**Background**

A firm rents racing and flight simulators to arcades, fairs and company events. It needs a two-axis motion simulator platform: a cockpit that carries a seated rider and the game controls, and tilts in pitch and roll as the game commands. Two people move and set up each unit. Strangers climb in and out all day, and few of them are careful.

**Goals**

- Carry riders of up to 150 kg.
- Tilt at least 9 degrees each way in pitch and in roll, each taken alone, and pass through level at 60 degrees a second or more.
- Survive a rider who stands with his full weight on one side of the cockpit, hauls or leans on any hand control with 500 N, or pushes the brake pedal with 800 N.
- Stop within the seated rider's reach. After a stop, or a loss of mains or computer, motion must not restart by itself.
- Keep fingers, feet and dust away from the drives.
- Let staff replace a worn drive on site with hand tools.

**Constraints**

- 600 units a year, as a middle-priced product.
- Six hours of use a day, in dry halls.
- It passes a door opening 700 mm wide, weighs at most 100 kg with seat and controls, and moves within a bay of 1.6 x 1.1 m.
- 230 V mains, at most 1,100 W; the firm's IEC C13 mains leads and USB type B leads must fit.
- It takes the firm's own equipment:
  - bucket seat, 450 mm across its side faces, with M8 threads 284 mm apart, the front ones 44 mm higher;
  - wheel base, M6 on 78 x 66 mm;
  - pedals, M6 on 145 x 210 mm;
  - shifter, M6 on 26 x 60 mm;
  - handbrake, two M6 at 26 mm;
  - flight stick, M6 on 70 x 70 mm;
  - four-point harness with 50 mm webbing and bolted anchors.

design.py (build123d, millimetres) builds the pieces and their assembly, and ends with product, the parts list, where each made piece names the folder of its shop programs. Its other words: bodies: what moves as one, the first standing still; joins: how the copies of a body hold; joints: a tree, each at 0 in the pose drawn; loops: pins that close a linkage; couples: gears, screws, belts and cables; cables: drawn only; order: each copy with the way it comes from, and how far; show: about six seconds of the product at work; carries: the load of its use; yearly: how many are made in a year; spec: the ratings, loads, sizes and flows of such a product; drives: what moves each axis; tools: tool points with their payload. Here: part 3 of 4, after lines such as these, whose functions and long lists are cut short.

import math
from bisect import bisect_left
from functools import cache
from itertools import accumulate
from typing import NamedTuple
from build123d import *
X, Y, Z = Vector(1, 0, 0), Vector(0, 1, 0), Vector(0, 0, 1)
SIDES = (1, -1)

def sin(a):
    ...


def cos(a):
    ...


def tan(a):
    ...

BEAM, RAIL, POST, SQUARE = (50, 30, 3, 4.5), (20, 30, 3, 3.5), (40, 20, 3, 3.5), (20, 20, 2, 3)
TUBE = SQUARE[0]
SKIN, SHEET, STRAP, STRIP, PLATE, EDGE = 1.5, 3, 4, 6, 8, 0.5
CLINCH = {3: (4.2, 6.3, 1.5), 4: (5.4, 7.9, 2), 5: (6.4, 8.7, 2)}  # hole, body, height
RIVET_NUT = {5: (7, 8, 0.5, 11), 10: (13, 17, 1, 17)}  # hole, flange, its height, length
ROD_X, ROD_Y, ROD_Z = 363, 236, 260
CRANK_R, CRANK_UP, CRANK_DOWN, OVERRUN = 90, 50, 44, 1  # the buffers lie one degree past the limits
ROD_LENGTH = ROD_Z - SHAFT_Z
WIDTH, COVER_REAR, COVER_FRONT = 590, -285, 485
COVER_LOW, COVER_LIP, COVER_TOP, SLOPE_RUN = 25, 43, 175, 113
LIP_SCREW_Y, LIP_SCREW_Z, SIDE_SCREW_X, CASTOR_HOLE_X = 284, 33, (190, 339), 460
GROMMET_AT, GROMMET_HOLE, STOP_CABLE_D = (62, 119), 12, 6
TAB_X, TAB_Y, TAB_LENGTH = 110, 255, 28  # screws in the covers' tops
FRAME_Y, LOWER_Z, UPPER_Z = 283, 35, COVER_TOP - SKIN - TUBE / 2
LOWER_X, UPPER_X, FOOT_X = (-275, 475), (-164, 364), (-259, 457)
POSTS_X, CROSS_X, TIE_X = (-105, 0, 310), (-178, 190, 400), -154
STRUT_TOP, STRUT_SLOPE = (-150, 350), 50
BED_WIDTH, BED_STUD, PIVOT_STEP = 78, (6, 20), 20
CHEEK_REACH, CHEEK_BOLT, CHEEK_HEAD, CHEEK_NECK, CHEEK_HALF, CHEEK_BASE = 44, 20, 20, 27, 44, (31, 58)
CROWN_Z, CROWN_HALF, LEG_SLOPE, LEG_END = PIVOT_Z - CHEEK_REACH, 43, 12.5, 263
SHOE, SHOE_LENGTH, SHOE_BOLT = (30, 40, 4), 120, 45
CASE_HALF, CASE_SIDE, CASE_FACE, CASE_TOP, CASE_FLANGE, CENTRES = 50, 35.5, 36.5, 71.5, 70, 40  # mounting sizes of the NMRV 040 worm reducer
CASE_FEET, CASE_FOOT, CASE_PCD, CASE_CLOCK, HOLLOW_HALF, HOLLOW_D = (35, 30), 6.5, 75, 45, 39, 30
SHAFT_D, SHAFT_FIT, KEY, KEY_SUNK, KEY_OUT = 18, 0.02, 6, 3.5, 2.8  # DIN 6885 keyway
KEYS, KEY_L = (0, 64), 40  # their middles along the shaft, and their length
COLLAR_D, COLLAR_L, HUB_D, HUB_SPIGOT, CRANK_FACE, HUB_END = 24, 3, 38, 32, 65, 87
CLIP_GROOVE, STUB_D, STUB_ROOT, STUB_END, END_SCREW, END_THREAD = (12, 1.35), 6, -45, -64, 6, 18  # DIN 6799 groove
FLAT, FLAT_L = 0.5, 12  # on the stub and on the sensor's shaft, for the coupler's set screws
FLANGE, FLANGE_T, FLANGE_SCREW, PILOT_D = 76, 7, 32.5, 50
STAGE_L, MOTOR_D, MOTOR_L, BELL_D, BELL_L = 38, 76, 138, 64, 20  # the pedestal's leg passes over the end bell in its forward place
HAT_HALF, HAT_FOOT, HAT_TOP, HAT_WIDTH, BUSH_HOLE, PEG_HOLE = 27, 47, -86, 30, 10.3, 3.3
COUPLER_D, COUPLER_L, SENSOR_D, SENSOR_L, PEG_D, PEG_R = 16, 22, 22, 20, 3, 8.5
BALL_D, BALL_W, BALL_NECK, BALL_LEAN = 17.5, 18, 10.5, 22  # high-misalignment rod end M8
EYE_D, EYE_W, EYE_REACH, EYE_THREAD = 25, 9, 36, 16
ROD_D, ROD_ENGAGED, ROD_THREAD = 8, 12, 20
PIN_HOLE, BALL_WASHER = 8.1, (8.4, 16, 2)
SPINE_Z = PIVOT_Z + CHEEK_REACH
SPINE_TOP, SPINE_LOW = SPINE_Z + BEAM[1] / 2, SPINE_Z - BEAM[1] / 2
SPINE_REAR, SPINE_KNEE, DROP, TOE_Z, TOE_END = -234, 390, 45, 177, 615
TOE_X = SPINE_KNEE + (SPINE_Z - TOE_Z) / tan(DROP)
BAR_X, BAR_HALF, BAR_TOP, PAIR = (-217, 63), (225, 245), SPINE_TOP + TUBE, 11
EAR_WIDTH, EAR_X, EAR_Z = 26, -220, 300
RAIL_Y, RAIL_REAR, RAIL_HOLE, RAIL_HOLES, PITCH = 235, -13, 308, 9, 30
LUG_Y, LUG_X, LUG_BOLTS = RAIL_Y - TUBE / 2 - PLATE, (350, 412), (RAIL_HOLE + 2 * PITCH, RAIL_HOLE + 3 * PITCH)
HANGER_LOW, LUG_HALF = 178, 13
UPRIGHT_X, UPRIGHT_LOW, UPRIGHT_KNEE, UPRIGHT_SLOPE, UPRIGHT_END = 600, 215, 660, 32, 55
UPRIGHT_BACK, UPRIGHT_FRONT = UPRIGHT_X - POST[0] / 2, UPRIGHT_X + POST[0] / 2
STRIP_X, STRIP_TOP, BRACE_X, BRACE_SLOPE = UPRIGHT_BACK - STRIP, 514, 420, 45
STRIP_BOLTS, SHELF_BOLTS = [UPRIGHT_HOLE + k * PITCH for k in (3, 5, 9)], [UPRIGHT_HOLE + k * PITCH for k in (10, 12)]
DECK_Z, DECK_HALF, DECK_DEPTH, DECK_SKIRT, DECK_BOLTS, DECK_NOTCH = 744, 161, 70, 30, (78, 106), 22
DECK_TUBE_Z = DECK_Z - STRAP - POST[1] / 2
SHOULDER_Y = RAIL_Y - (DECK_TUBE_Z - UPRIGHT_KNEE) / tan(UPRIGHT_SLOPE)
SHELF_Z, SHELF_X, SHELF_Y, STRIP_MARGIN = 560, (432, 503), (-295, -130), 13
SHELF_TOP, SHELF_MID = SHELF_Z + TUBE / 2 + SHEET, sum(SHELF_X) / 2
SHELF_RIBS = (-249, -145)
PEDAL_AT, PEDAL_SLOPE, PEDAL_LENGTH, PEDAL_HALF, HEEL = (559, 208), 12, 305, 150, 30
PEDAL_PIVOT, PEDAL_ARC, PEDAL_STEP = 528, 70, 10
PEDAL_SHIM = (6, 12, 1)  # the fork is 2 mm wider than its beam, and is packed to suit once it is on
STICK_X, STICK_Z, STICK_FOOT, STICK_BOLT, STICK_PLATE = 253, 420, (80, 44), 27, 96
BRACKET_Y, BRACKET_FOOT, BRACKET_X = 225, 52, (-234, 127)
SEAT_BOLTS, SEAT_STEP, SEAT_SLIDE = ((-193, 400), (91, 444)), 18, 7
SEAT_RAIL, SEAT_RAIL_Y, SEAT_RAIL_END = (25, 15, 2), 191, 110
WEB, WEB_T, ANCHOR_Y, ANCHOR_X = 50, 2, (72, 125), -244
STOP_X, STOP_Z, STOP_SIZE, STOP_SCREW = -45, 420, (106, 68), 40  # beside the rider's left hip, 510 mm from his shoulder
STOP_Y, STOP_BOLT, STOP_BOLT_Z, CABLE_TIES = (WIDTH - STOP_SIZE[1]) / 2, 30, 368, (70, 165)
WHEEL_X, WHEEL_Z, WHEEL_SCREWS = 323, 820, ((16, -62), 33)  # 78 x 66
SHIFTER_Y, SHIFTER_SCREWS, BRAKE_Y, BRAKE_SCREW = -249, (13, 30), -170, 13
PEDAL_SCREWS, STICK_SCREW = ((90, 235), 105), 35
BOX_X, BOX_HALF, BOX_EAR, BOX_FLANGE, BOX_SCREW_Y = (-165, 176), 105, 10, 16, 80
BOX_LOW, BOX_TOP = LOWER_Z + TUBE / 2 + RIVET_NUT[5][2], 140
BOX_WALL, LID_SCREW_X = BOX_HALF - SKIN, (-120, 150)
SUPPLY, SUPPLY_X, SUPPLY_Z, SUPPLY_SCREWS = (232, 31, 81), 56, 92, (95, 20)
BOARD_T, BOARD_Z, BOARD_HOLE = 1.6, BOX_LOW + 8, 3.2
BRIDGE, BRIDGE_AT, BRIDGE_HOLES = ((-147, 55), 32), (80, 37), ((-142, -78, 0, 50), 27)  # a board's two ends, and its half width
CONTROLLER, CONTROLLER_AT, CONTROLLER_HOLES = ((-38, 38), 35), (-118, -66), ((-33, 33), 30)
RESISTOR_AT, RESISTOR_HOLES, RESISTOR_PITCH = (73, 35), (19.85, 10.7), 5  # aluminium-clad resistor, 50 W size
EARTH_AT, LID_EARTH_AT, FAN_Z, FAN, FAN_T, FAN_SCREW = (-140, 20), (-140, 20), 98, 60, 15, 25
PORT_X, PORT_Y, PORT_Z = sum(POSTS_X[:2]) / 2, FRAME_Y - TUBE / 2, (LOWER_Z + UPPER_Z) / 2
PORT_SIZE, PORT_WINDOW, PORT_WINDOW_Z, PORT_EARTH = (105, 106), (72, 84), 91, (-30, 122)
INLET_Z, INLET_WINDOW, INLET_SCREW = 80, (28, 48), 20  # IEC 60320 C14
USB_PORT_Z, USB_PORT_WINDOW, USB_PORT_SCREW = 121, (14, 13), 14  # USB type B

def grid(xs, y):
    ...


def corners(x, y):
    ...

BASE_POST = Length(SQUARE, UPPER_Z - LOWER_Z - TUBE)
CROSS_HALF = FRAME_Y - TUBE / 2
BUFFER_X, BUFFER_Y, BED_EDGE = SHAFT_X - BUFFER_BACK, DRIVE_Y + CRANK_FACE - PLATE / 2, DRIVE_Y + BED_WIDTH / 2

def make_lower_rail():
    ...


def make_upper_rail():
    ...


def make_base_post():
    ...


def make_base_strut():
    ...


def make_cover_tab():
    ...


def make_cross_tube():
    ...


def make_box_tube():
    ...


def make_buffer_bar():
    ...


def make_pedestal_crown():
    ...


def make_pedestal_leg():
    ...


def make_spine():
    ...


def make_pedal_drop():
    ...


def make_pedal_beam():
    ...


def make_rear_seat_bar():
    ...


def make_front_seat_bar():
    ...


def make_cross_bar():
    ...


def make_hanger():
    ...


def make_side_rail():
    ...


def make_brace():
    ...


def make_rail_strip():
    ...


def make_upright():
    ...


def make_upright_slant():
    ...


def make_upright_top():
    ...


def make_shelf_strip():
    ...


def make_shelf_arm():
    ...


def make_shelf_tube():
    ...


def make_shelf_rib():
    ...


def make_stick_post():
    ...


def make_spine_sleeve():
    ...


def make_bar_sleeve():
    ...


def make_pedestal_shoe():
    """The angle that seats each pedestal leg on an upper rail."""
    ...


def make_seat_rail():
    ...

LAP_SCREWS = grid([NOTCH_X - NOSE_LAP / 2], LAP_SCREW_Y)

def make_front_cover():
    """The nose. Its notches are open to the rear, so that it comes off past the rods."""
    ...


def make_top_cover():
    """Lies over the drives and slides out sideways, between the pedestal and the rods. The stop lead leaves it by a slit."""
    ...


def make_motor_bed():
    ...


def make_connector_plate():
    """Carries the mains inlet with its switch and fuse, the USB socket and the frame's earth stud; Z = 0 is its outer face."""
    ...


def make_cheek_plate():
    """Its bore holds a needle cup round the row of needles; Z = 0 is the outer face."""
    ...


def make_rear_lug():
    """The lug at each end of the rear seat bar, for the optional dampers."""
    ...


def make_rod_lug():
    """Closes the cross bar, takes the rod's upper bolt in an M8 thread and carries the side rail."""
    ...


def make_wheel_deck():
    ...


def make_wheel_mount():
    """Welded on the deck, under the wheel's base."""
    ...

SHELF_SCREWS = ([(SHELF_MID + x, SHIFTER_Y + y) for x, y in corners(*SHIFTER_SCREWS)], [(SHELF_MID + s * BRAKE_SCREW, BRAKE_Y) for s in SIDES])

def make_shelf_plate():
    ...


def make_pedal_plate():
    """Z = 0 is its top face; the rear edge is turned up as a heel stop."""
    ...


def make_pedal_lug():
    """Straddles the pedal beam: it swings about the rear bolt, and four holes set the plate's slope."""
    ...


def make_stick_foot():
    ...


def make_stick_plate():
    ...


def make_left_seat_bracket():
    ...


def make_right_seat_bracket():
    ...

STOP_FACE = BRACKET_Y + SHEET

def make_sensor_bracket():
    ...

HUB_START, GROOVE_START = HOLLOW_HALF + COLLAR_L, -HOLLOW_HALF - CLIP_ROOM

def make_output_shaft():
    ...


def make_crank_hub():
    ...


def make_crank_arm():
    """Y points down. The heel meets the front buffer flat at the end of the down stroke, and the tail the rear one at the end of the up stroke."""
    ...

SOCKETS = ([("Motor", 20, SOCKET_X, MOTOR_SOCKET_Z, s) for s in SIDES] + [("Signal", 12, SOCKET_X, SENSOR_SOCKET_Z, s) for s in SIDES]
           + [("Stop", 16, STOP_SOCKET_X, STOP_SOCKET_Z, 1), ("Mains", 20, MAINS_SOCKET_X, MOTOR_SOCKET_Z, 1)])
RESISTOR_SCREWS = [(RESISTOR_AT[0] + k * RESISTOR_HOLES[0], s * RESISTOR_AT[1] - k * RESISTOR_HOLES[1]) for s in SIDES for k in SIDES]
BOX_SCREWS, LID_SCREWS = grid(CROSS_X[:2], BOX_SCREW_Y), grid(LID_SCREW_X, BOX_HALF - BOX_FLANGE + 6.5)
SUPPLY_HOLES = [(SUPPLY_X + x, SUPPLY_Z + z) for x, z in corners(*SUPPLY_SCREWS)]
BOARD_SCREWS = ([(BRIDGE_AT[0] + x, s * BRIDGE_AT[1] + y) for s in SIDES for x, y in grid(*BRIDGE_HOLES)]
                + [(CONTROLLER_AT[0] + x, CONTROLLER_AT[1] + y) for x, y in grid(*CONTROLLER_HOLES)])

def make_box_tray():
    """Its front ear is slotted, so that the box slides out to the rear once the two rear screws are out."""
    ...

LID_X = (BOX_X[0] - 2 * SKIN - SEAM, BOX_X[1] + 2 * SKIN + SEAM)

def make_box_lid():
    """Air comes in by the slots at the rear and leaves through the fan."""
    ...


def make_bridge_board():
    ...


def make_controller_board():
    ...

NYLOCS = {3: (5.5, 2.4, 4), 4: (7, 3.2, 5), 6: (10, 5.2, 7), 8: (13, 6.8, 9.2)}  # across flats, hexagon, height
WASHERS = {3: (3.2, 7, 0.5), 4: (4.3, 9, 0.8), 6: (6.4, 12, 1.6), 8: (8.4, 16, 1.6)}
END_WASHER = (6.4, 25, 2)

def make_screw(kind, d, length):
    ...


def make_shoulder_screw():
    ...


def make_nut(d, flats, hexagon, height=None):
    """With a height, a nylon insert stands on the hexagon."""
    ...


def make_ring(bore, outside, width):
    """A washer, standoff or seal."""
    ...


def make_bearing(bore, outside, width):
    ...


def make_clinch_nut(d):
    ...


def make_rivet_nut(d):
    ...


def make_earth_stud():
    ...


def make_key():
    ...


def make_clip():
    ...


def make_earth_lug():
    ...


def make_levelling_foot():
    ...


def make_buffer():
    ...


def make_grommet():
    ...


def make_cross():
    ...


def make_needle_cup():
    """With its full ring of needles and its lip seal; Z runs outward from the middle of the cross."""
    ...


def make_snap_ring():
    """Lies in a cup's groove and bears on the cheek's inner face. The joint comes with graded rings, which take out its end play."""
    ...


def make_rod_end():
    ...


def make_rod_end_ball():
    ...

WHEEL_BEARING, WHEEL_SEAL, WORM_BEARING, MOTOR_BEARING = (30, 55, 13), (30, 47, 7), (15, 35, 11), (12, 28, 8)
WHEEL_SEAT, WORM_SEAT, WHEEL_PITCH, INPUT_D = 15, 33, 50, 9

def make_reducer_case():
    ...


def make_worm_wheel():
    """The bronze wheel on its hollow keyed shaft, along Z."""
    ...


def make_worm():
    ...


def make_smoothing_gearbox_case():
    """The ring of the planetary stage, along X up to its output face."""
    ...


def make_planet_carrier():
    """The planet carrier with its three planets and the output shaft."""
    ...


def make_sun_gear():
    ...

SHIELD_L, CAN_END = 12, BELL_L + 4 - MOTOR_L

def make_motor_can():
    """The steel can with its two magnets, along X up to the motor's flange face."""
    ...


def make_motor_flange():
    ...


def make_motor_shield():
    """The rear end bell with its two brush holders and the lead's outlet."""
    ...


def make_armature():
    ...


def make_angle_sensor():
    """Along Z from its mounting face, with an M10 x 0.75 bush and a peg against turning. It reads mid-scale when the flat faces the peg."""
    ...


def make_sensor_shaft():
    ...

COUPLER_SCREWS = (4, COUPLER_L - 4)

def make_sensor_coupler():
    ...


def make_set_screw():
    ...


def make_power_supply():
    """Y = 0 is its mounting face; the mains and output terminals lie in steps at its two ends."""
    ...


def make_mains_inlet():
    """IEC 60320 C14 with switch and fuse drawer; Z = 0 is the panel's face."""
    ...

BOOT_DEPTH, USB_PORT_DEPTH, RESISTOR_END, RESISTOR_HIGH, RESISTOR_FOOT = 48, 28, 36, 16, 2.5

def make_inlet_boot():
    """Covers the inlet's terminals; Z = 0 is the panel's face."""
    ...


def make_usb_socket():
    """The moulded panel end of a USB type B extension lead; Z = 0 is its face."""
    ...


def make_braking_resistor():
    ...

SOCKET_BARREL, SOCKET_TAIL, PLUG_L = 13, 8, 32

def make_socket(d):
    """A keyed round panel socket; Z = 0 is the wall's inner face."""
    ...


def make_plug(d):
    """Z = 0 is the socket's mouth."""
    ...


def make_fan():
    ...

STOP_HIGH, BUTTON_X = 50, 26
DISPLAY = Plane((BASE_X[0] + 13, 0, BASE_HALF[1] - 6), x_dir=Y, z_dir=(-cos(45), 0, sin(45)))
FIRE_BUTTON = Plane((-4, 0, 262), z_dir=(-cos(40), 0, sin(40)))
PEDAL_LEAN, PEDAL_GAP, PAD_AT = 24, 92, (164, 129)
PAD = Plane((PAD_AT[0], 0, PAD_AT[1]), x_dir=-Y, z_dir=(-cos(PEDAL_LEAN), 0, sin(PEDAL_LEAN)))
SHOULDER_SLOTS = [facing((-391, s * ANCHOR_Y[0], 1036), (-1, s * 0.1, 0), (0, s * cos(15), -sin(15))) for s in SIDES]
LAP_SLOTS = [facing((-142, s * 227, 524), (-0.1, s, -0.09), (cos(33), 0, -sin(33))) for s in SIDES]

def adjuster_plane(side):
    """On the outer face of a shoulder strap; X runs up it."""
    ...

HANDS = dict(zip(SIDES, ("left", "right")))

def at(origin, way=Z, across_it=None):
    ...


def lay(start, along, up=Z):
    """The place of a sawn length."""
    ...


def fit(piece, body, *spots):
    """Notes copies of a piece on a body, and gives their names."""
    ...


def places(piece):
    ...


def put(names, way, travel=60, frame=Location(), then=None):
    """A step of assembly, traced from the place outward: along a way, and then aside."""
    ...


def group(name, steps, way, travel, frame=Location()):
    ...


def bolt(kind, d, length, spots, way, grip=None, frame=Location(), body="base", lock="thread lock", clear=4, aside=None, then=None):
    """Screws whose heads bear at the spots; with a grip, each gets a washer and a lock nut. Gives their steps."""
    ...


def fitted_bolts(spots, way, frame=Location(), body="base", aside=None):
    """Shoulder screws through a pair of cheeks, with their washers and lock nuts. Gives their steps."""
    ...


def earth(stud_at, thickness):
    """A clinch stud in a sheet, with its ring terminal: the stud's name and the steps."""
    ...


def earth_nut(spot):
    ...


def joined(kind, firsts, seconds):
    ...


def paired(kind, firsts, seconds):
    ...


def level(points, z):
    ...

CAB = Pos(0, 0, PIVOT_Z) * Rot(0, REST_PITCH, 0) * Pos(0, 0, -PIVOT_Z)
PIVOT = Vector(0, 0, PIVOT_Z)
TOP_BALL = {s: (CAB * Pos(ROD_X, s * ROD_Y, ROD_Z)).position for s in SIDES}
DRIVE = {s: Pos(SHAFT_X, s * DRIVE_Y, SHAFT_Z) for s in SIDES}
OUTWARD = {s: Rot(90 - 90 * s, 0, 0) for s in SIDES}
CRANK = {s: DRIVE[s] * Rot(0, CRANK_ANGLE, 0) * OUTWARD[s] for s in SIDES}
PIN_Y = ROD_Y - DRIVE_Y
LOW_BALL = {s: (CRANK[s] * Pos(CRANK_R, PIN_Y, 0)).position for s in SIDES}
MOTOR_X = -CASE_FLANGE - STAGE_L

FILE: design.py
PEDALS = CAB * Pos(PEDAL_AT[0], 0, PEDAL_AT[1]) * Rot(0, -PEDAL_SLOPE, 0)
JOINS, ORDER = [], []

# The base frame, MIG welded in a jig
lower_rails = fit("Lower rail", "base", *(lay((LOWER_X[0], s * FRAME_Y, LOWER_Z), X, s * Z) for s in SIDES))
box_tubes = fit("Box tube", "base", *(lay((x, -CROSS_HALF, LOWER_Z), Y) for x in CROSS_X[:2]))
cross_tubes = fit("Cross tube", "base", lay((CROSS_X[2], -CROSS_HALF, LOWER_Z), Y), lay((TIE_X, -CROSS_HALF, UPPER_Z), Y))
base_posts = {s: fit("Base post", "base", *(lay((x, s * FRAME_Y, LOWER_Z + TUBE / 2), Z, X) for x in POSTS_X)) for s in SIDES}
upper_rails = fit("Upper rail", "base", *(lay((UPPER_X[0], s * FRAME_Y, UPPER_Z), X) for s in SIDES))
struts = {s: fit("Base strut", "base", *(lay((x + k * BASE_POST.length / tan(STRUT_SLOPE), s * FRAME_Y, LOWER_Z + TUBE / 2),
                                              (-k * cos(STRUT_SLOPE), 0, sin(STRUT_SLOPE)), (k * sin(STRUT_SLOPE), 0, cos(STRUT_SLOPE)))
                                          for x, k in zip(STRUT_TOP, (-1, 1)))) for s in SIDES}
tabs = {s: fit("Cover tab", "base", *(lay((k * TAB_X, s * CROSS_HALF, COVER_TOP - SKIN - PLATE / 2), -s * Y) for k in SIDES)) for s in SIDES}
beds = fit("Motor bed", "base", *(DRIVE[s] * Pos(0, 0, -CASE_HALF - PLATE) for s in SIDES))
buffer_bars = fit("Buffer bar", "base", *(lay((BUFFER_X, s * BED_EDGE, LOWER_Z), s * Y) for s in SIDES))
PORT = at((PORT_X, PORT_Y, PORT_Z), -Y, X)
port = fit("Connector plate", "base", PORT)
JOINS += (joined("weld", lower_rails, box_tubes + cross_tubes[:1]) + joined("weld", upper_rails, cross_tubes[1:])
          + joined("weld", beds, [box_tubes[1], cross_tubes[0]]) + joined("weld", port, base_posts[1][:2])
          + paired("weld", buffer_bars, beds) + paired("weld", buffer_bars, lower_rails))
ORDER += [{"put": lower_rails[:1]}, put(box_tubes + cross_tubes[:1], -Y), put(lower_rails[1:], -Y), put(beds, Z), put(buffer_bars, Z),
          put(base_posts[1] + base_posts[-1], Z), put(struts[1] + struts[-1], Z), put(upper_rails, Z), put(cross_tubes[1:], Z),
          put(tabs[1] + tabs[-1], Z), put(port, -Y)]
for s, low, high in zip(SIDES, lower_rails, upper_rails):
    side_nuts = fit("Rivet nut M5", "base", *(at((x, s * (FRAME_Y + TUBE / 2), LOWER_Z), s * Y) for x in SIDE_SCREW_X))
    foot_nuts = fit("Rivet nut M10", "base", *(at((x, s * FRAME_Y, COVER_LOW), -Z) for x in FOOT_X))
    JOINS += joined("weld", base_posts[s] + struts[s], [low, high]) + joined("weld", tabs[s], [high])
    JOINS += joined("crimp", side_nuts + foot_nuts, [low])  # a rivet nut bulges behind the wall as it is set; it is drawn straight
    ORDER += [put(side_nuts, s * Y, 15), put(foot_nuts, -Z, 20)]
box_nuts = fit("Rivet nut M5", "base", *(Pos(x, y, LOWER_Z + TUBE / 2) for x, y in BOX_SCREWS))
JOINS += joined("crimp", box_nuts[:2], box_tubes[:1]) + joined("crimp", box_nuts[2:], box_tubes[1:])
FOOT_NUT = (10, 16, 8.4)
feet = fit("Levelling foot", "base", *(Pos(x, y, 0) for x, y in grid(FOOT_X, FRAME_Y)))
foot_locks = fit("Nut M10", "base", *(Pos(x, y, COVER_LOW - RIVET_NUT[10][2] - FOOT_NUT[2]) for x, y in grid(FOOT_X, FRAME_Y)))
ORDER += [put(box_nuts, Z, 15),
          *(put(fit("Buffer", "base", *(at((BUFFER_X + k * TUBE / 2, s * BUFFER_Y, LOWER_Z), k * X) for s in SIDES)), k * X, 12) for k in SIDES)]
for k, (foot, lock) in enumerate(zip(feet, foot_locks)):
    ORDER += group(f"foot {k + 1}", [{"put": [foot]}, put([lock], Z, 32)], -Z, 24)

# The connector plate
INLET, PORT_STUD = at((PORT_X, PORT_Y, INLET_Z), Y, -X), PORT * Pos(PORT_EARTH[0], PORT_EARTH[1] - PORT_Z, 0) * Rot(0, 0, -90)
inlet_nuts = fit("Clinch nut M3", "base", *(at((PORT_X + s * INLET_SCREW, PORT_Y - SHEET, INLET_Z), -Y) for s in SIDES))
stud, steps = earth(PORT_STUD, SHEET)
JOINS += joined("press", stud + inlet_nuts, port)
ORDER += [put(inlet_nuts, -Y, 5), *steps, earth_nut(PORT_STUD * Pos(0, 0, SHEET)),
          put(fit("Mains inlet", "base", INLET), Y, 30), *bolt("Button", 3, 8, [(s * INLET_SCREW, 0, 3) for s in SIDES], Z, frame=INLET),
          put(fit("Inlet boot", "base", INLET), -Y, 25), put(fit("USB socket", "base", at((PORT_X, PORT_Y - SHEET, USB_PORT_Z), Y, -X)), -Y, 20),
          *bolt("Button", 3, 10, [(PORT_X + s * USB_PORT_SCREW, PORT_Y, USB_PORT_Z) for s in SIDES], Y, lock="nylon patch")]

# The control box. The incoming earth has the lower terminal and nut to itself
tray = fit("Box tray", "base", Location())
standoffs = fit("Standoff", "base", *(Pos(x, y, BOX_LOW) for x, y in BOARD_SCREWS))
TRAY_STUD, LID_STUD = Pos(*EARTH_AT, BOX_LOW) * Rot(0, 0, 90), at((*LID_EARTH_AT, BOX_TOP + SKIN), -Z, X)
UPPER_LUG = Pos(*EARTH_AT, BOX_LOW + SKIN + WASHERS[4][2] + NYLOCS[4][1])
stud, earthing = earth(TRAY_STUD, SKIN)
lid_nuts = fit("Clinch nut M4", "base", *(at((x, y, BOX_TOP - SKIN), -Z) for x, y in LID_SCREWS))
JOINS += joined("press", standoffs + stud + lid_nuts, tray)
supplies = fit("Power supply", "base", *(Pos(SUPPLY_X, s * BOX_WALL, SUPPLY_Z) * OUTWARD[s] for s in SIDES))
boards = fit("Bridge board", "base", *(Pos(BRIDGE_AT[0], s * BRIDGE_AT[1], BOARD_Z) for s in SIDES)) + fit("Controller board", "base",
                                                                                                           Pos(*CONTROLLER_AT, BOARD_Z))
steps = [{"put": tray}, put(standoffs, Z, 15), put(lid_nuts, -Z, 5), *earthing,
         put(fit("Nut M4", "base", TRAY_STUD * Pos(0, 0, SKIN + WASHERS[4][2])), Z, 15), put(fit("Earth lug", "base", UPPER_LUG), Z, 15), earth_nut(UPPER_LUG)]
steps += [put(boards[:2], Z, 100), {"put": boards[2:], "path": [[0, 0, 5], [-100, 0, 0]]},
          *bolt("Button", 3, 8, level(BOARD_SCREWS, BOARD_Z + BOARD_T), Z, clear=90)]
for s, supply in zip(SIDES, supplies):
    steps += [put([supply], X, 240), *bolt("Button", 4, 8, [(x, s * BOX_HALF, z) for x, z in SUPPLY_HOLES], s * Y)]
SOCKET_NUTS, PLUG_Y, plugs = {20: (23, 3), 16: (19, 3), 12: (15, 2.5)}, BOX_WALL + SOCKET_BARREL + PLUG_L - 10, []
for kind, d, x, z, s in SOCKETS:
    wall = at((x, s * BOX_WALL, z), s * Y, X)
    steps += [put(fit(f"{kind} socket", "base", wall), -s * Y, 2 * BOX_FLANGE, then=100 * Z),
              put(fit(f"{kind} socket nut", "base", wall * Pos(0, 0, SKIN)), s * Y, 15)]
    plugs.append(put(fit(f"{kind} plug", "base", wall * Pos(0, 0, SOCKET_BARREL)), s * Y, 12))
lid, (stud, earthing) = fit("Box lid", "base", Location()), earth(LID_STUD, SKIN)
JOINS += joined("press", stud, lid)
lid = [{"put": lid}, *earthing, earth_nut(LID_STUD * Pos(0, 0, SKIN)), put(fit("Fan", "base", at((LID_X[1] - SKIN, 0, FAN_Z), -X, Y)), -X, 30),
       *bolt("Button", 4, 25, [(LID_X[1], y, FAN_Z + z) for y, z in corners(FAN_SCREW, FAN_SCREW)], X, SKIN + FAN_T),
       put(fit("Braking resistor", "base", *(at((RESISTOR_AT[0], s * RESISTOR_AT[1], BOX_TOP), -Z, X) for s in SIDES)), -Z, 20),
       *bolt("Button", 3, 10, level(RESISTOR_SCREWS, BOX_TOP + SKIN), Z, SKIN + RESISTOR_FOOT)]
steps += group("lid", lid, Z, 100) + bolt("Button", 4, 8, level(LID_SCREWS, BOX_TOP + SKIN), Z)
# The front screws are locked with their heads just touching, and stay in
ORDER += [*bolt("Button", 5, 10, level(BOX_SCREWS[2:], BOX_LOW + SKIN), Z), *group("control box", steps, -X, 480),
          *bolt("Button", 5, 10, level(BOX_SCREWS[:2], BOX_LOW + SKIN), Z)]

# The two drives, each built on the bench
for s, hand in HANDS.items():
    case, out, crank, axis = DRIVE[s], DRIVE[s] * OUTWARD[s], f"{hand} crank", lambda y, x=0: CRANK[s] * at((x, y, 0), Y, X)
    hat = out * Rot(0, CASE_CLOCK, 0)
    stage, motor = case * Pos(-CASE_FLANGE, 0, CENTRES), case * Pos(MOTOR_X, 0, CENTRES)
    reducer = (fit("Reducer case", "base", case) + fit("Worm wheel", crank, axis(0)) + fit("Worm", f"{hand} worm", case * Pos(0, 0, CENTRES))
               + fit("Wheel bearing", "base", *(case * at((0, k * WHEEL_SEAT, 0), k * Y) for k in SIDES))
               + fit("Shaft seal", "base", *(case * at((0, k * (CASE_FACE - WHEEL_SEAL[2]), 0), k * Y) for k in SIDES))
               + fit("Worm bearing", "base", *(case * at((k * WORM_SEAT, 0, CENTRES), k * X) for k in SIDES)))
    planets = fit("Smoothing gearbox case", "base", stage) + fit("Planet carrier", f"{hand} worm", stage) + fit("Sun gear", f"{hand} rotor", stage)
    dc_motor = (fit("Motor can", "base", motor) + fit("Motor flange", "base", motor) + fit("Motor shield", "base", motor) + fit("Armature",
                                                                                                                                f"{hand} rotor", motor)
                + fit("Motor bearing", "base", motor * at((-2, 0, 0), -X), motor * at((SHIELD_L - MOTOR_L, 0, 0), -X)))
    shaft = fit("Output shaft", crank, axis(0))
    keys = fit("Key 6x6x40", crank, *(axis(middle, SHAFT_D / 2 - KEY_SUNK) for middle in KEYS))
    hub, arm = fit("Crank hub", crank, axis(HUB_START)), fit("Crank arm", crank, CRANK[s] * at((0, CRANK_FACE - (1 + s) * PLATE / 2, 0), s * Y, X))
    coupler = fit("Sensor coupler", crank, axis(HAT_TOP + 10))
    set_screws = fit("Set screw M4x5, thread lock", crank, *(CRANK[s] * at((COUPLER_D / 2 - FLAT, HAT_TOP + 10 + z, 0), X) for z in COUPLER_SCREWS))
    sensor = fit("Angle sensor", "base", out * at((0, HAT_TOP, 0), Y, X)) + fit("Sensor shaft", crank, axis(HAT_TOP))
    JOINS += joined("weld", hub, arm)
    steps = [{"put": reducer}, put(planets, -X, 30), put(dc_motor, -X, 30),
             *bolt("Cap", 5, 55, [(MOTOR_X - FLANGE_T, y, CENTRES + z) for y, z in corners(FLANGE_SCREW, FLANGE_SCREW)], -X, frame=case),
             *group(f"{hand} shaft", [{"put": shaft}, put(keys, X, 10, CRANK[s])], s * Y, 110),
             put(fit("Clip", crank, axis(GROOVE_START - CLIP_GROOVE[1] + 0.02)), -X, 30, CRANK[s]),
             *group(f"{hand} arm", [{"put": hub}, put(arm, s * Y, 35)], s * Y, 50),
             put(fit("End washer", crank, axis(HUB_END)), s * Y, 10),
             *bolt("Cap", END_SCREW, 16, [(0, HUB_END + END_WASHER[2], 0)], Y, frame=CRANK[s], body=crank), put(coupler, -s * Y, 15)]
    # The screws are locked in the bed's threads and stay there as studs when the drive is changed
    ORDER += bolt("Cap", *BED_STUD, level(corners(*CASE_FEET), -CASE_HALF - PLATE), -Z, frame=case, clear=2)
    ORDER += group(f"{hand} drive", steps, Z, 160)
    for k in SIDES:  # washers and thin nuts come in by the pockets of the feet, and down over the studs
        spots = [case * Pos(x, y, CASE_FOOT - CASE_HALF) for x, y in grid([k * CASE_FEET[0]], CASE_FEET[1])]
        ORDER += [put(fit(piece, "base", *(spot * Pos(0, 0, z) for spot in spots)), Z, lift, then=25 * k * X)
                  for piece, z, lift in (("Washer M6", 0, 6), ("Thin nut M6, thread lock", WASHERS[6][2], 5))]
    steps = [{"put": fit("Sensor bracket", "base", hat)}, put(sensor, -s * Y, 25),
             put(fit("Sensor nut", "base", out * at((0, HAT_TOP + SKIN, 0), Y)), s * Y, 22)]
    ORDER += [{"group": f"{hand} sensor", "steps": steps}, put([f"@{hand} sensor"], -s * Y, 45, then=120 * Z),
              *bolt("Cap", 6, 10, [(hat * Pos(k * CASE_PCD / 2, -CASE_FACE - SKIN, 0)).position for k in SIDES], -s * Y, clear=70, aside=150 * Z),
              put(set_screws, X, 8, CRANK[s])]
ORDER += plugs

# The pedestal. It moves by one hole either way, and the spine on the cheeks likewise, to balance the rider
crown = fit("Pedestal crown", "base", lay((0, -CROWN_HALF, CROWN_Z), Y))
legs = fit("Pedestal leg", "base", *(lay((0, s * CROWN_HALF, CROWN_Z), (0, s * cos(LEG_SLOPE), -sin(LEG_SLOPE)),
                                         (0, s * sin(LEG_SLOPE), cos(LEG_SLOPE))) for s in SIDES))
SHOE_TOP = UPPER_Z + TUBE / 2 + SHOE[2]
shoes = fit("Pedestal shoe", "base", *(lay((s * SHOE_LENGTH / 2, s * LEG_END, SHOE_TOP), -s * X, -Z) for s in SIDES))
JOINS += joined("weld", crown, legs) + paired("weld", legs, shoes)
ORDER += group("pedestal", [{"put": crown}, put(legs, X), put(shoes, X, 100)], Z, 60)
for s in SIDES:
    ORDER += bolt("Cap", 8, 40, [(k * SHOE_BOLT, s * FRAME_Y, SHOE_TOP) for k in SIDES], Z, SHOE[2] + TUBE, then=40 * s * Y)

# The universal joint. Its shoulder screws fit their holes, and carry the cockpit's yaw in shear
CHEEK_FACE = BEAM[0] / 2 + PLATE
cups, snap_rings = (fit(piece, "base", *(at(PIVOT, s * X, -Z) for s in SIDES)) + fit(piece, "cockpit", *(CAB * at(PIVOT, s * Y, Z) for s in SIDES))
                    for piece in ("Needle cup", "Snap ring"))
cheeks = (fit("Cheek plate", "base", *(at(PIVOT + X * s * CHEEK_FACE, -s * X, s * Y) for s in SIDES))
          + fit("Cheek plate", "cockpit", *(CAB * at(PIVOT + Y * s * CHEEK_FACE, -s * Y, s * X) for s in SIDES)))
JOINS += paired("press", cups, cheeks)
# Each cup is pressed into its cheek on the bench, over a ring anvil and up to its snap ring. With its needles greased in place it then slides onto the cross
front_cheek, rear_cheek, left_cheek, right_cheek = (
    group(f"{side} cheek", [{"put": [cheek]}, put([cup, ring], -way, 15)], way, 25)
    for side, way, cheek, cup, ring in zip(("front", "rear", "left", "right"), (X, -X, Y, -Y), cheeks, cups, snap_rings))
screws, *nuts = fitted_bolts([(-CHEEK_FACE, s * CHEEK_BOLT, CROWN_Z) for s in SIDES], -X)
ORDER += [*rear_cheek, screws, put(fit("Cross", "cross", Pos(PIVOT)), X, 25), *front_cheek, *nuts]

# The nose
nose, lap_nuts = fit("Front cover", "base", Location()), fit("Clinch nut M5", "base", *(at(p, -Z) for p in level(LAP_SCREWS, COVER_TOP - 2 * SKIN)))
JOINS += joined("press", lap_nuts, nose)
ORDER += group("front cover", [{"put": nose}, put(lap_nuts, -Z, 5)], X, 220)


def cab(piece, *spots):
    return fit(piece, "cockpit", *(CAB * spot for spot in spots))


def cab_put(names, way, travel=60):
    return put(names, way, travel, CAB)


def cab_bolt(*args, frame=CAB, **more):
    return bolt(*args, frame=frame, body="cockpit", **more)


def sleeves(piece, spots, way):
    """Sleeves that end flush at the spots, in walls that face along a way."""
    return cab_put(cab(piece, *(at(p, -way) for p in spots)), way, 30)


# The cockpit frame: welded parts, bolted together at 13 N m (M8). In the faces of 20 mm a head or washer stands on both side walls;
# in the wider ones a sleeve or the cheek plates carry the grip
spine = cab("Spine", lay((SPINE_REAR, 0, SPINE_Z), X))
drop = cab("Pedal drop", lay((SPINE_KNEE, 0, SPINE_Z), (cos(DROP), 0, -sin(DROP)), (sin(DROP), 0, cos(DROP))))
toe = cab("Pedal beam", lay((TOE_X, 0, TOE_Z), X))
cross_bar = cab("Cross bar", lay((ROD_X, -LUG_Y, SPINE_LOW - RAIL[1] / 2), Y))
hanger = cab("Hanger", lay((ROD_X + TUBE, LUG_Y - TUBE / 2, HANGER_LOW), Z, X))
rod_lugs = cab("Rod lug", *(at((ROD_X, s * (LUG_Y + PLATE / 2) + PLATE / 2, ROD_Z), -Y, X) for s in SIDES))
rear_bar, front_bar = (cab(name, lay((x, -half, BAR_TOP - TUBE / 2), Y)) for name, x, half in zip(("Rear seat bar", "Front seat bar"), BAR_X, BAR_HALF))
ears = cab("Rear lug", *(at((EAR_X, s * (BAR_HALF[0] + SHEET / 2) + SHEET / 2, EAR_Z), -Y, X) for s in SIDES))
JOINS += joined("weld", drop, spine + toe) + joined("weld", cross_bar, hanger + rod_lugs) + joined("weld", rear_bar, ears)
frame = [{"put": spine}, put(drop, Y), put(toe, Y),
         *group("cross bar", [{"put": cross_bar}, cab_put(hanger, X), cab_put(rod_lugs, Z, 80)], -Z, 70, CAB),
         sleeves("Spine sleeve", level(grid([ROD_X], PAIR), SPINE_TOP), Z),
         *cab_bolt("Button", 8, 75, level(grid([ROD_X], PAIR), SPINE_LOW - RAIL[1]), -Z, BEAM[1] + RAIL[1]),
         *group("rear bar", [{"put": rear_bar}, cab_put(ears, Z)], Z, 60, CAB), cab_put(front_bar, Z),
         sleeves("Spine sleeve", level(grid(BAR_X, PAIR), SPINE_LOW), -Z), sleeves("Bar sleeve", level(grid(BAR_X[:1], PAIR), BAR_TOP), Z),
         *cab_bolt("Button", 8, 65, level(grid(BAR_X, PAIR), SPINE_LOW), -Z, TUBE + BEAM[1])]
for s, hand in HANDS.items():
    y = s * RAIL_Y
    rail = cab("Side rail", lay((RAIL_REAR, y, SPINE_Z), X, s * Z))
    strip = cab("Rail strip", lay((STRIP_X + STRIP / 2, y, SPINE_LOW), Z, -X))  # not welded above the rail, where a washer seats
    brace = cab("Brace", lay((BRACE_X, y, SPINE_TOP), (cos(BRACE_SLOPE), 0, sin(BRACE_SLOPE)), (-sin(BRACE_SLOPE), 0, cos(BRACE_SLOPE))))
    upright = cab("Upright", lay((UPRIGHT_X, y, UPRIGHT_LOW), Z, s * Y))
    slant = cab("Upright slant", lay((UPRIGHT_X, y, UPRIGHT_KNEE), (0, -s * cos(UPRIGHT_SLOPE), sin(UPRIGHT_SLOPE)),
                                     (0, s * sin(UPRIGHT_SLOPE), cos(UPRIGHT_SLOPE))))
    top = cab("Upright top", lay((UPRIGHT_X, s * SHOULDER_Y, DECK_TUBE_Z), -s * Y))
    JOINS += joined("weld", rail, strip) + joined("weld", brace, rail + strip) + joined("weld", slant, upright + top)
    frame += [*group(f"{hand} side frame", [{"put": rail}, cab_put(strip, X), put(brace, s * Y),
                                           sleeves("Bar sleeve", [(x, s * (RAIL_Y - TUBE / 2), SPINE_Z) for x in LUG_BOLTS], -s * Y)], s * Y, 40),
              *cab_bolt("Button", 8, 40, [(x, s * (RAIL_Y + TUBE / 2), SPINE_Z) for x in LUG_BOLTS], s * Y, TUBE + PLATE),
              *cab_bolt("Button", 8, 65, [(BAR_X[1], y, BAR_TOP)], Z, TUBE + RAIL[1]),
              *group(f"{hand} upright", [{"put": upright}, cab_put(slant, X), cab_put(top, X)], X, 50, CAB),
              *cab_bolt("Button", 8, 60, [(UPRIGHT_FRONT, y, z) for z in STRIP_BOLTS], X, POST[0] + STRIP)]
DECK_SPOTS = [(UPRIGHT_X, s * y) for y in DECK_BOLTS for s in SIDES]
deck, mount = (cab(piece, Pos(UPRIGHT_X, 0, DECK_Z)) for piece in ("Wheel deck", "Wheel mount"))
JOINS += joined("weld", deck, mount)
frame += [*group("deck", [{"put": deck}, cab_put(mount, Z)], Z, 60, CAB), sleeves("Bar sleeve", level(DECK_SPOTS, DECK_TUBE_Z - POST[1] / 2), -Z),
          *cab_bolt("Button", 8, 40, level(DECK_SPOTS, DECK_Z), Z, STRAP + POST[1])]
shelf_strip = cab("Shelf strip", lay((UPRIGHT_BACK - PLATE / 2, -RAIL_Y, SHELF_BOLTS[0] - STRIP_MARGIN), Z, -X))
shelf_arm = cab("Shelf arm", lay((UPRIGHT_BACK - PLATE, -RAIL_Y, SHELF_Z), -X))
shelf_ribs = cab("Shelf rib", *(lay((SHELF_X[0] + TUBE / 2, y, SHELF_Z), X) for y in SHELF_RIBS))
shelf_tubes = cab("Shelf tube", *(lay((x, SHELF_Y[0], SHELF_Z), Y) for x in SHELF_X))
shelf_plate = cab("Shelf plate", Pos(SHELF_MID, SHIFTER_Y, SHELF_TOP - SHEET))
pedal_plate = fit("Pedal plate", "cockpit", PEDALS)
FORK_HALF, PEDAL_BOLTS = BEAM[0] / 2 + PEDAL_SHIM[2], (PEDAL_PIVOT, PEDAL_PIVOT + PEDAL_ARC)
pedal_lugs = cab("Pedal lug", *(at((PEDAL_PIVOT, s * (FORK_HALF + PLATE / 2) + PLATE / 2, TOE_Z), -Y, X) for s in SIDES))
pedal_shims = cab("Shim washer", *(at((x, s * BEAM[0] / 2, TOE_Z), s * Y) for x in PEDAL_BOLTS for s in SIDES))
stick_foot, stick_post = cab("Stick foot", Pos(STICK_X, 0, SPINE_TOP)), cab("Stick post", lay((STICK_X, 0, SPINE_TOP + PLATE), Z, X))
STICK_SPOTS = [(STICK_X + s * STICK_BOLT, 0, SPINE_LOW) for s in SIDES]
stick_plate = cab("Stick plate", Pos(STICK_X, 0, STICK_Z - STRAP))
JOINS += (joined("weld", shelf_arm, shelf_strip + shelf_tubes[1:]) + joined("weld", shelf_plate + shelf_ribs, shelf_tubes)
          + joined("weld", pedal_plate, pedal_lugs) + joined("weld", stick_post, stick_foot + stick_plate))
frame += [*group("shelf", [{"put": shelf_plate}, cab_put(shelf_tubes, -Z), cab_put(shelf_ribs, -Z), cab_put(shelf_arm, X),
                           cab_put(shelf_strip, X)], -Y, 180),
          *cab_bolt("Button", 8, 60, [(UPRIGHT_FRONT, -RAIL_Y, z) for z in SHELF_BOLTS], X, POST[0] + PLATE),
          *group("pedal tray", [{"put": pedal_plate}, cab_put(pedal_lugs, -Z)], Z, 70, CAB),
          cab_put(pedal_shims, -Z, 50), *cab_bolt("Cap", 6, 80, [(x, -FORK_HALF - PLATE, TOE_Z) for x in PEDAL_BOLTS], -Y, 2 * (FORK_HALF + PLATE)),
          *group("stick mount", [{"put": stick_foot}, cab_put(stick_post, Z), cab_put(stick_plate, Z)], Z, 30, CAB),
          sleeves("Spine sleeve", STICK_SPOTS, -Z), *cab_bolt("Button", 8, 50, STICK_SPOTS, -Z, BEAM[1] + PLATE)]
brackets = cab("Left seat bracket", Pos(0, BRACKET_Y, BAR_TOP)) + cab("Right seat bracket", Pos(0, -BRACKET_Y, BAR_TOP))
frame += [cab_put(brackets, Z), cab_put(cab("Seat rail", *(Pos(BRACKET_X[0], s * SEAT_RAIL_Y, BAR_TOP + SHEET) for s in SIDES)), Z),
          sleeves("Bar sleeve", level(grid(BAR_X[:1], SEAT_RAIL_Y), SPINE_TOP), -Z),
          *cab_bolt("Button", 8, 40, level(grid(BAR_X, SEAT_RAIL_Y), SPINE_TOP), -Z, SEAT_RAIL[2] + SHEET + TUBE)]
screws, *nuts = fitted_bolts([(s * CHEEK_BOLT, -CHEEK_FACE, SPINE_Z) for s in SIDES], -Y, CAB, "cockpit", -200 * X)
ORDER += [*right_cheek, *group("cockpit frame", frame, Z, 200, CAB), screws, *left_cheek, *nuts]

# The rods
JAM_NUT = (ROD_D, 13, 4)
for s, hand in HANDS.items():
    rod, crank, along = f"{hand} rod", f"{hand} crank", (TOP_BALL[s] - LOW_BALL[s]).normalized()
    low = at(LOW_BALL[s], along, Y.cross(along))
    high = low * Pos(0, 0, ROD_LENGTH) * Rot(0, 180, 0)
    eyes, jam_nuts = fit("Rod end", rod, low, high), fit("Jam nut", rod, low * Pos(0, 0, EYE_REACH), high * Pos(0, 0, EYE_REACH))
    balls = fit("Rod end ball", crank, at(LOW_BALL[s], Y)) + fit("Rod end ball", "cockpit", at(TOP_BALL[s], Y))
    reach = BALL_W / 2 + BALL_WASHER[2]
    inner, outer = ([fit("Ball washer", body, at(ball - Y * k * reach, k * Y))[0]
                     for body, ball in ((crank, LOW_BALL[s]), ("cockpit", TOP_BALL[s]))] for k in (s, -s))
    steps = [{"put": fit("Push rod", rod, low * Pos(0, 0, EYE_REACH - ROD_ENGAGED))}, put(jam_nuts[:1], -along, 20), put(jam_nuts[1:], along, 20),
             put([eyes[0], balls[0]], -along, 15), put([eyes[1], balls[1]], along, 15)]
    ORDER += [{"group": rod, "steps": steps}, {"put": ["@" + rod], "path": [[0, s * 24, 0], [0, 0, 120]]}, put(inner, -X, 25, then=120 * s * Y),
              put(outer, s * Y, 10),
              *bolt("Cap", 8, 45, [(CRANK_R, PIN_Y + reach, 0)], Y, 2 * reach + PLATE, CRANK[s], crank, then=110 * s * Z - 20 * X + 15 * Y),
              *cab_bolt("Cap", 8, 30, [(ROD_X, s * (ROD_Y + reach), ROD_Z)], s * Y)]

STOP, SHIFTER, BRAKE, STICK = Pos(STOP_X, STOP_Y, STOP_Z), Pos(SHELF_MID, SHIFTER_Y, SHELF_TOP), Pos(SHELF_MID, BRAKE_Y, SHELF_TOP), Pos(STICK_X, 0, STICK_Z)
WHEEL, WHEEL_BASE = Pos(WHEEL_X, 0, WHEEL_Z), Pos(UPRIGHT_X, 0, WHEEL_Z)
wheel = (cab("Wheel base", WHEEL_BASE) + cab("Wheel display", WHEEL_BASE * DISPLAY.location)
         + cab("Wheel hub", WHEEL) + cab("Wheel plate", WHEEL) + cab("Wheel rim", WHEEL))
pedals = (fit("Pedal base", "cockpit", PEDALS) + fit("Pedal pad", "cockpit", *(PEDALS * Pos(0, y, 0) * PAD.location for y in (PEDAL_GAP, 0)))
          + fit("Throttle pad", "cockpit", PEDALS * Pos(0, -PEDAL_GAP, 0) * PAD.location))
ties = cab("Cable tie", *(at((BAR_X[1], y, BAR_TOP - TUBE / 2), Y, Z) for y in CABLE_TIES))
JOINS += joined("tie", ties, front_bar)
station = cab("Stop box", STOP) + cab("Stop button", STOP * Pos(BUTTON_X, 0, STOP_HIGH)) + cab("Start button", STOP * Pos(-BUTTON_X, 0, STOP_HIGH))
ORDER += [cab_put(cab("Stop bracket", Pos(STOP_X, STOP_FACE, STOP_Z)), Y),
          *cab_bolt("Cap", 6, 20, [(STOP_X + s * STOP_BOLT, STOP_FACE + SHEET, STOP_BOLT_Z) for s in SIDES], Y, 2 * SHEET), cab_put(station, Z),
          *cab_bolt("Cap", 5, 12, [(STOP_X + s * STOP_SCREW, STOP_Y, STOP_Z - SHEET) for s in SIDES], -Z, lock="nylon patch"), {"put": ties, "in_place": "tied"},
          put(pedals, Z, 40, PEDALS, 300 * X), put(fit("Washer M6", "cockpit", *(PEDALS * at(p, -Z) for p in level(grid(*PEDAL_SCREWS), -SHEET))), -Z, 10, PEDALS),
          *cab_bolt("Cap", 6, 16, level(grid(*PEDAL_SCREWS), -SHEET - WASHERS[6][2]), -Z, frame=PEDALS),
          cab_put(cab("Stick base", STICK) + cab("Stick grip", STICK) + cab("Fire button", STICK * FIRE_BUTTON.location), Z),
          *cab_bolt("Cap", 6, 16, level(corners(STICK_SCREW, STICK_SCREW), -STRAP), -Z, frame=CAB * STICK),
          cab_put(cab("Shifter case", SHIFTER) + cab("Shifter lever", SHIFTER), Z),
          cab_put(cab("Handbrake frame", BRAKE) + cab("Handbrake lever", BRAKE) + cab("Handbrake grip", BRAKE * Pos(7, 0, 179)), Z),
          *cab_bolt("Cap", 6, 16, level(SHELF_SCREWS[0] + SHELF_SCREWS[1], SHELF_TOP - SHEET), -Z, clear=30),
          cab_put(wheel, Z)]
for x, grip, length in zip(WHEEL_SCREWS[0], (2 * STRAP, STRAP), (20, 16)):  # the front pair passes the deck as well
    spots = level(grid([UPRIGHT_X + x], WHEEL_SCREWS[1]), DECK_Z + STRAP - grip)
    ORDER += [cab_put(cab("Washer M6", *(at(p, -Z) for p in spots)), -Z, 40),
              *cab_bolt("Cap", 6, length, [Vector(p) - WASHERS[6][2] * Z for p in spots], -Z, clear=40)]

# Seat and harness
seat = (cab("Seat shell", Location()) + cab("Seat cushion", Location()) + cab("Seat cover", Location()) + cab("Seat piping", Location())
        + cab("Shoulder slot liner", *(plane.location for plane in SHOULDER_SLOTS)) + cab("Lap slot liner", *(plane.location for plane in LAP_SLOTS)))
ANCHORS = [(BAR_X[0], s * y) for y in ANCHOR_Y for s in SIDES]
straps = cab("Left shoulder strap", Location()) + cab("Right shoulder strap", Location()) + cab("Left lap belt", Location()) + cab("Right lap belt", Location())
tails, adjusters = (cab(name, *(adjuster_plane(s).location for s in SIDES)) for name in ("Strap tail", "Strap adjuster"))
anchors = cab("Belt anchor", *(Pos(x, y, BAR_TOP) for x, y in ANCHORS))
ORDER += [cab_put(anchors, Z), sleeves("Bar sleeve", level(ANCHORS, SPINE_TOP), -Z),
          *cab_bolt("Button", 8, 35, level(ANCHORS, SPINE_TOP), -Z, SHEET + TUBE), cab_put(seat, Z, 160)]
for s in SIDES:
    ORDER += cab_bolt("Button", 8, 20, [(x, s * (BRACKET_Y + SHEET), z) for x, z in SEAT_BOLTS], s * Y)
ORDER.append({"put": straps, "in_place": "threaded"})  # the belts come with anchors and adjusters sewn on; these go in by themselves
for hand, tail, adjuster in zip(HANDS.values(), tails, adjusters):
    ORDER += group(f"{hand} adjuster", [{"put": [adjuster]}, {"put": [tail], "in_place": "threaded"}], -X, 30, CAB)
ORDER.append(cab_put(cab("Buckle", Location()), Z, 260))
JOINS += paired("sew", tails, straps)

# Top cover, side panels and rear cover: each comes off by itself, with the rods in place
steps = [{"put": fit("Top cover", "base", Location())}, put(fit("Grommet", "base", Pos(*GROMMET_AT, COVER_TOP)), Z, 10)]
ORDER += [{"group": "top cover", "steps": steps}, {"put": ["@top cover"], "path": [[32, 0, 0], [0, 0, 14], [0, -WIDTH, 0]]},
          *bolt("Button", 5, 10, level(grid([TAB_X], TAB_Y) + LAP_SCREWS, COVER_TOP), Z)]
for s, hand in HANDS.items():
    panel = fit(f"{hand.title()} panel", "base", Location())
    lip_nuts = fit("Clinch nut M5", "base", *(at((end + k * 2 * SKIN, s * LIP_SCREW_Y, LIP_SCREW_Z), k * X) for end, k in ((COVER_REAR, 1), (COVER_FRONT, -1))))
    JOINS += joined("press", lip_nuts, panel)
    ORDER += [*group(f"{hand} panel", [{"put": panel}, put(lip_nuts[:1], X, 5), put(lip_nuts[1:], -X, 5)], s * Y, 40),
              *bolt("Cap", 5, 12, [(x, s * WIDTH / 2, LOWER_Z) for x in SIDE_SCREW_X], s * Y)]
ORDER += [put(fit("Rear cover", "base", Location()), -X, 300), *bolt("Button", 5, 10, level(grid([-TAB_X], TAB_Y), COVER_TOP), Z)]
for end, way in ((COVER_REAR, -X), (COVER_FRONT, X)):
    ORDER += bolt("Button", 5, 10, [(end, s * LIP_SCREW_Y, LIP_SCREW_Z) for s in SIDES], way)


if __name__ == "__main__":
    assembly = Compound(children=[
        *[place * make_lower_rail() for place in places("Lower rail")],  # Lower rail
        *[place * make_box_tube() for place in places("Box tube")],  # Box tube
        *[place * make_cross_tube() for place in places("Cross tube")],  # Cross tube
        *[place * make_base_post() for place in places("Base post")],  # Base post
        *[place * make_upper_rail() for place in places("Upper rail")],  # Upper rail
        *[place * make_base_strut() for place in places("Base strut")],  # Base strut
        *[place * make_cover_tab() for place in places("Cover tab")],  # Cover tab
        *[place * make_motor_bed() for place in places("Motor bed")],  # Motor bed
        *[place * make_buffer_bar() for place in places("Buffer bar")],  # Buffer bar
        *[place * make_buffer() for place in places("Buffer")],  # Buffer
        *[place * make_connector_plate() for place in places("Connector plate")],  # Connector plate
        *[place * make_rivet_nut(5) for place in places("Rivet nut M5")],  # Rivet nut M5
        *[place * make_rivet_nut(10) for place in places("Rivet nut M10")],  # Rivet nut M10
        *[place * make_levelling_foot() for place in places("Levelling foot")],  # Levelling foot
        *[place * make_nut(*FOOT_NUT) for place in places("Nut M10")],  # Nut M10
        *[place * make_clinch_nut(3) for place in places("Clinch nut M3")],  # Clinch nut M3
        *[place * make_earth_stud() for place in places("Earth stud")],  # Earth stud
        *[place * make_earth_lug() for place in places("Earth lug")],  # Earth lug
        *[place * make_nut(4, *NYLOCS[4]) for place in places("Lock nut M4")],  # Lock nut M4
        *[place * make_mains_inlet() for place in places("Mains inlet")],  # Mains inlet
        *[place * make_screw("Button", 3, 8) for place in places("Button screw M3x8, thread lock")],  # Button screw M3x8, thread lock
        *[place * make_inlet_boot() for place in places("Inlet boot")],  # Inlet boot
        *[place * make_usb_socket() for place in places("USB socket")],  # USB socket
        *[place * make_screw("Button", 3, 10) for place in places("Button screw M3x10, nylon patch")],  # Button screw M3x10, nylon patch
        *[place * make_box_tray() for place in places("Box tray")],  # Box tray
        *[place * make_ring(3, CLINCH[3][0], BOARD_Z - BOX_LOW) for place in places("Standoff")],  # Standoff
        *[place * make_clinch_nut(4) for place in places("Clinch nut M4")],  # Clinch nut M4
        *[place * make_power_supply() for place in places("Power supply")],  # Power supply
        *[place * make_bridge_board() for place in places("Bridge board")],  # Bridge board
        *[place * make_controller_board() for place in places("Controller board")],  # Controller board
        *[place * make_nut(4, *NYLOCS[4][:2]) for place in places("Nut M4")],  # Nut M4
        *[place * make_screw("Button", 4, 8) for place in places("Button screw M4x8, thread lock")],  # Button screw M4x8, thread lock
        *[place * make_socket(20) for place in places("Motor socket")],  # Motor socket
        *[place * make_nut(20, *SOCKET_NUTS[20]) for place in places("Motor socket nut")],  # Motor socket nut
        *[place * make_plug(20) for place in places("Motor plug")],  # Motor plug
        *[place * make_socket(12) for place in places("Signal socket")],  # Signal socket
        *[place * make_nut(12, *SOCKET_NUTS[12]) for place in places("Signal socket nut")],  # Signal socket nut
        *[place * make_plug(12) for place in places("Signal plug")],  # Signal plug
        *[place * make_socket(16) for place in places("Stop socket")],  # Stop socket
        *[place * make_nut(16, *SOCKET_NUTS[16]) for place in places("Stop socket nut")],  # Stop socket nut
        *[place * make_plug(16) for place in places("Stop plug")],  # Stop plug
        *[place * make_socket(20) for place in places("Mains socket")],  # Mains socket
        *[place * make_nut(20, *SOCKET_NUTS[20]) for place in places("Mains socket nut")],  # Mains socket nut
        *[place * make_plug(20) for place in places("Mains plug")],  # Mains plug
        *[place * make_box_lid() for place in places("Box lid")],  # Box lid
        *[place * make_fan() for place in places("Fan")],  # Fan
        *[place * make_screw("Button", 4, 25) for place in places("Button screw M4x25")],  # Button screw M4x25
        *[place * make_ring(*WASHERS[4]) for place in places("Washer M4")],  # Washer M4
        *[place * make_braking_resistor() for place in places("Braking resistor")],  # Braking resistor
        *[place * make_screw("Button", 3, 10) for place in places("Button screw M3x10")],  # Button screw M3x10
        *[place * make_ring(*WASHERS[3]) for place in places("Washer M3")],  # Washer M3
        *[place * make_nut(3, *NYLOCS[3]) for place in places("Lock nut M3")],  # Lock nut M3
        *[place * make_screw("Button", 5, 10) for place in places("Button screw M5x10, thread lock")],  # Button screw M5x10, thread lock
        *[place * make_reducer_case() for place in places("Reducer case")],  # Reducer case
        *[place * make_worm_wheel() for place in places("Worm wheel")],  # Worm wheel
        *[place * make_worm() for place in places("Worm")],  # Worm
        *[place * make_bearing(*WHEEL_BEARING) for place in places("Wheel bearing")],  # Wheel bearing
        *[place * make_ring(*WHEEL_SEAL) for place in places("Shaft seal")],  # Shaft seal
        *[place * make_bearing(*WORM_BEARING) for place in places("Worm bearing")],  # Worm bearing
        *[place * make_smoothing_gearbox_case() for place in places("Smoothing gearbox case")],  # Smoothing gearbox case
        *[place * make_planet_carrier() for place in places("Planet carrier")],  # Planet carrier
        *[place * make_sun_gear() for place in places("Sun gear")],  # Sun gear
        *[place * make_motor_can() for place in places("Motor can")],  # Motor can
        *[place * make_motor_flange() for place in places("Motor flange")],  # Motor flange
        *[place * make_motor_shield() for place in places("Motor shield")],  # Motor shield
        *[place * make_armature() for place in places("Armature")],  # Armature
        *[place * make_bearing(*MOTOR_BEARING) for place in places("Motor bearing")],  # Motor bearing
        *[place * make_output_shaft() for place in places("Output shaft")],  # Output shaft
        *[place * make_key() for place in places("Key 6x6x40")],  # Key 6x6x40
        *[place * make_crank_hub() for place in places("Crank hub")],  # Crank hub
        *[place * make_crank_arm() for place in places("Crank arm")],  # Crank arm
        *[place * make_sensor_coupler() for place in places("Sensor coupler")],  # Sensor coupler

        *[place * make_set_screw() for place in places("Set screw M4x5, thread lock")],  # Set screw M4x5, thread lock
        *[place * make_angle_sensor() for place in places("Angle sensor")],  # Angle sensor
        *[place * make_sensor_shaft() for place in places("Sensor shaft")],  # Sensor shaft
        *[place * make_screw("Cap", 5, 55) for place in places("Cap screw M5x55, thread lock")],  # Cap screw M5x55, thread lock
        *[place * make_clip() for place in places("Clip")],  # Clip
        *[place * make_ring(*END_WASHER) for place in places("End washer")],  # End washer
        *[place * make_screw("Cap", 6, 16) for place in places("Cap screw M6x16, thread lock")],  # Cap screw M6x16, thread lock
        *[place * make_sensor_bracket() for place in places("Sensor bracket")],  # Sensor bracket
        *[place * make_nut(10, 16, 5) for place in places("Sensor nut")],  # Sensor nut
        *[place * make_screw("Cap", 6, 10) for place in places("Cap screw M6x10, thread lock")],  # Cap screw M6x10, thread lock
        *[place * make_ring(*WASHERS[6]) for place in places("Washer M6")],  # Washer M6
        *[place * make_nut(6, *NYLOCS[6]) for place in places("Lock nut M6")],  # Lock nut M6
        *[place * make_nut(6, 10, 3.2) for place in places("Thin nut M6, thread lock")],  # Thin nut M6, thread lock
        *[place * make_pedestal_crown() for place in places("Pedestal crown")],  # Pedestal crown
        *[place * make_pedestal_leg() for place in places("Pedestal leg")],  # Pedestal leg
        *[place * make_pedestal_shoe() for place in places("Pedestal shoe")],  # Pedestal shoe
        *[place * make_screw("Cap", 8, 40) for place in places("Cap screw M8x40")],  # Cap screw M8x40
        *[place * make_screw("Button", 8, 40) for place in places("Button screw M8x40")],  # Button screw M8x40
        *[place * make_ring(*WASHERS[8]) for place in places("Washer M8")],  # Washer M8
        *[place * make_nut(8, *NYLOCS[8]) for place in places("Lock nut M8")],  # Lock nut M8
        *[place * make_needle_cup() for place in places("Needle cup")],  # Needle cup
        *[place * make_cheek_plate() for place in places("Cheek plate")],  # Cheek plate
        *[place * make_cross() for place in places("Cross")],  # Cross
        *[place * make_snap_ring() for place in places("Snap ring")],  # Snap ring
        *[place * make_shoulder_screw() for place in places("Shoulder screw")],  # Shoulder screw
        *[place * make_front_cover() for place in places("Front cover")],  # Front cover
        *[place * make_top_cover() for place in places("Top cover")],  # Top cover
        *[place * make_grommet() for place in places("Grommet")],  # Grommet
        *[place * make_spine() for place in places("Spine")],  # Spine
        *[place * make_pedal_drop() for place in places("Pedal drop")],  # Pedal drop
        *[place * make_pedal_beam() for place in places("Pedal beam")],  # Pedal beam
        *[place * make_cross_bar() for place in places("Cross bar")],  # Cross bar
        *[place * make_hanger() for place in places("Hanger")],  # Hanger
        *[place * make_rod_lug() for place in places("Rod lug")],  # Rod lug
        *[place * make_rear_seat_bar() for place in places("Rear seat bar")],  # Rear seat bar
        *[place * make_front_seat_bar() for place in places("Front seat bar")],  # Front seat bar
        *[place * make_rear_lug() for place in places("Rear lug")],  # Rear lug
        *[place * make_spine_sleeve() for place in places("Spine sleeve")],  # Spine sleeve
        *[place * make_screw("Button", 8, 75) for place in places("Button screw M8x75")],  # Button screw M8x75
        *[place * make_bar_sleeve() for place in places("Bar sleeve")],  # Bar sleeve
        *[place * make_screw("Button", 8, 65) for place in places("Button screw M8x65")],  # Button screw M8x65
        *[place * make_side_rail() for place in places("Side rail")],  # Side rail
        *[place * make_rail_strip() for place in places("Rail strip")],  # Rail strip
        *[place * make_brace() for place in places("Brace")],  # Brace
        *[place * make_upright() for place in places("Upright")],  # Upright
        *[place * make_upright_slant() for place in places("Upright slant")],  # Upright slant
        *[place * make_upright_top() for place in places("Upright top")],  # Upright top
        *[place * make_screw("Button", 8, 60) for place in places("Button screw M8x60")],  # Button screw M8x60
        *[place * make_wheel_deck() for place in places("Wheel deck")],  # Wheel deck
        *[place * make_wheel_mount() for place in places("Wheel mount")],  # Wheel mount
        *[place * make_shelf_strip() for place in places("Shelf strip")],  # Shelf strip
        *[place * make_shelf_arm() for place in places("Shelf arm")],  # Shelf arm
        *[place * make_shelf_rib() for place in places("Shelf rib")],  # Shelf rib
        *[place * make_shelf_tube() for place in places("Shelf tube")],  # Shelf tube
        *[place * make_shelf_plate() for place in places("Shelf plate")],  # Shelf plate
        *[place * make_pedal_plate() for place in places("Pedal plate")],  # Pedal plate
        *[place * make_pedal_lug() for place in places("Pedal lug")],  # Pedal lug
        *[place * make_stick_foot() for place in places("Stick foot")],  # Stick foot
        *[place * make_stick_post() for place in places("Stick post")],  # Stick post
        *[place * make_stick_plate() for place in places("Stick plate")],  # Stick plate
        *[place * make_ring(*PEDAL_SHIM) for place in places("Shim washer")],  # Shim washer
        *[place * make_screw("Cap", 6, 80) for place in places("Cap screw M6x80")],  # Cap screw M6x80
        *[place * make_screw("Button", 8, 50) for place in places("Button screw M8x50")],  # Button screw M8x50
        *[place * make_left_seat_bracket() for place in places("Left seat bracket")],  # Left seat bracket
        *[place * make_right_seat_bracket() for place in places("Right seat bracket")],  # Right seat bracket
        *[place * make_seat_rail() for place in places("Seat rail")],  # Seat rail
        *[place * make_rod_end() for place in places("Rod end")],  # Rod end
        *[place * make_nut(*JAM_NUT) for place in places("Jam nut")],  # Jam nut
        *[place * make_rod_end_ball() for place in places("Rod end ball")],  # Rod end ball
        *[place * make_ring(*BALL_WASHER) for place in places("Ball washer")],  # Ball washer
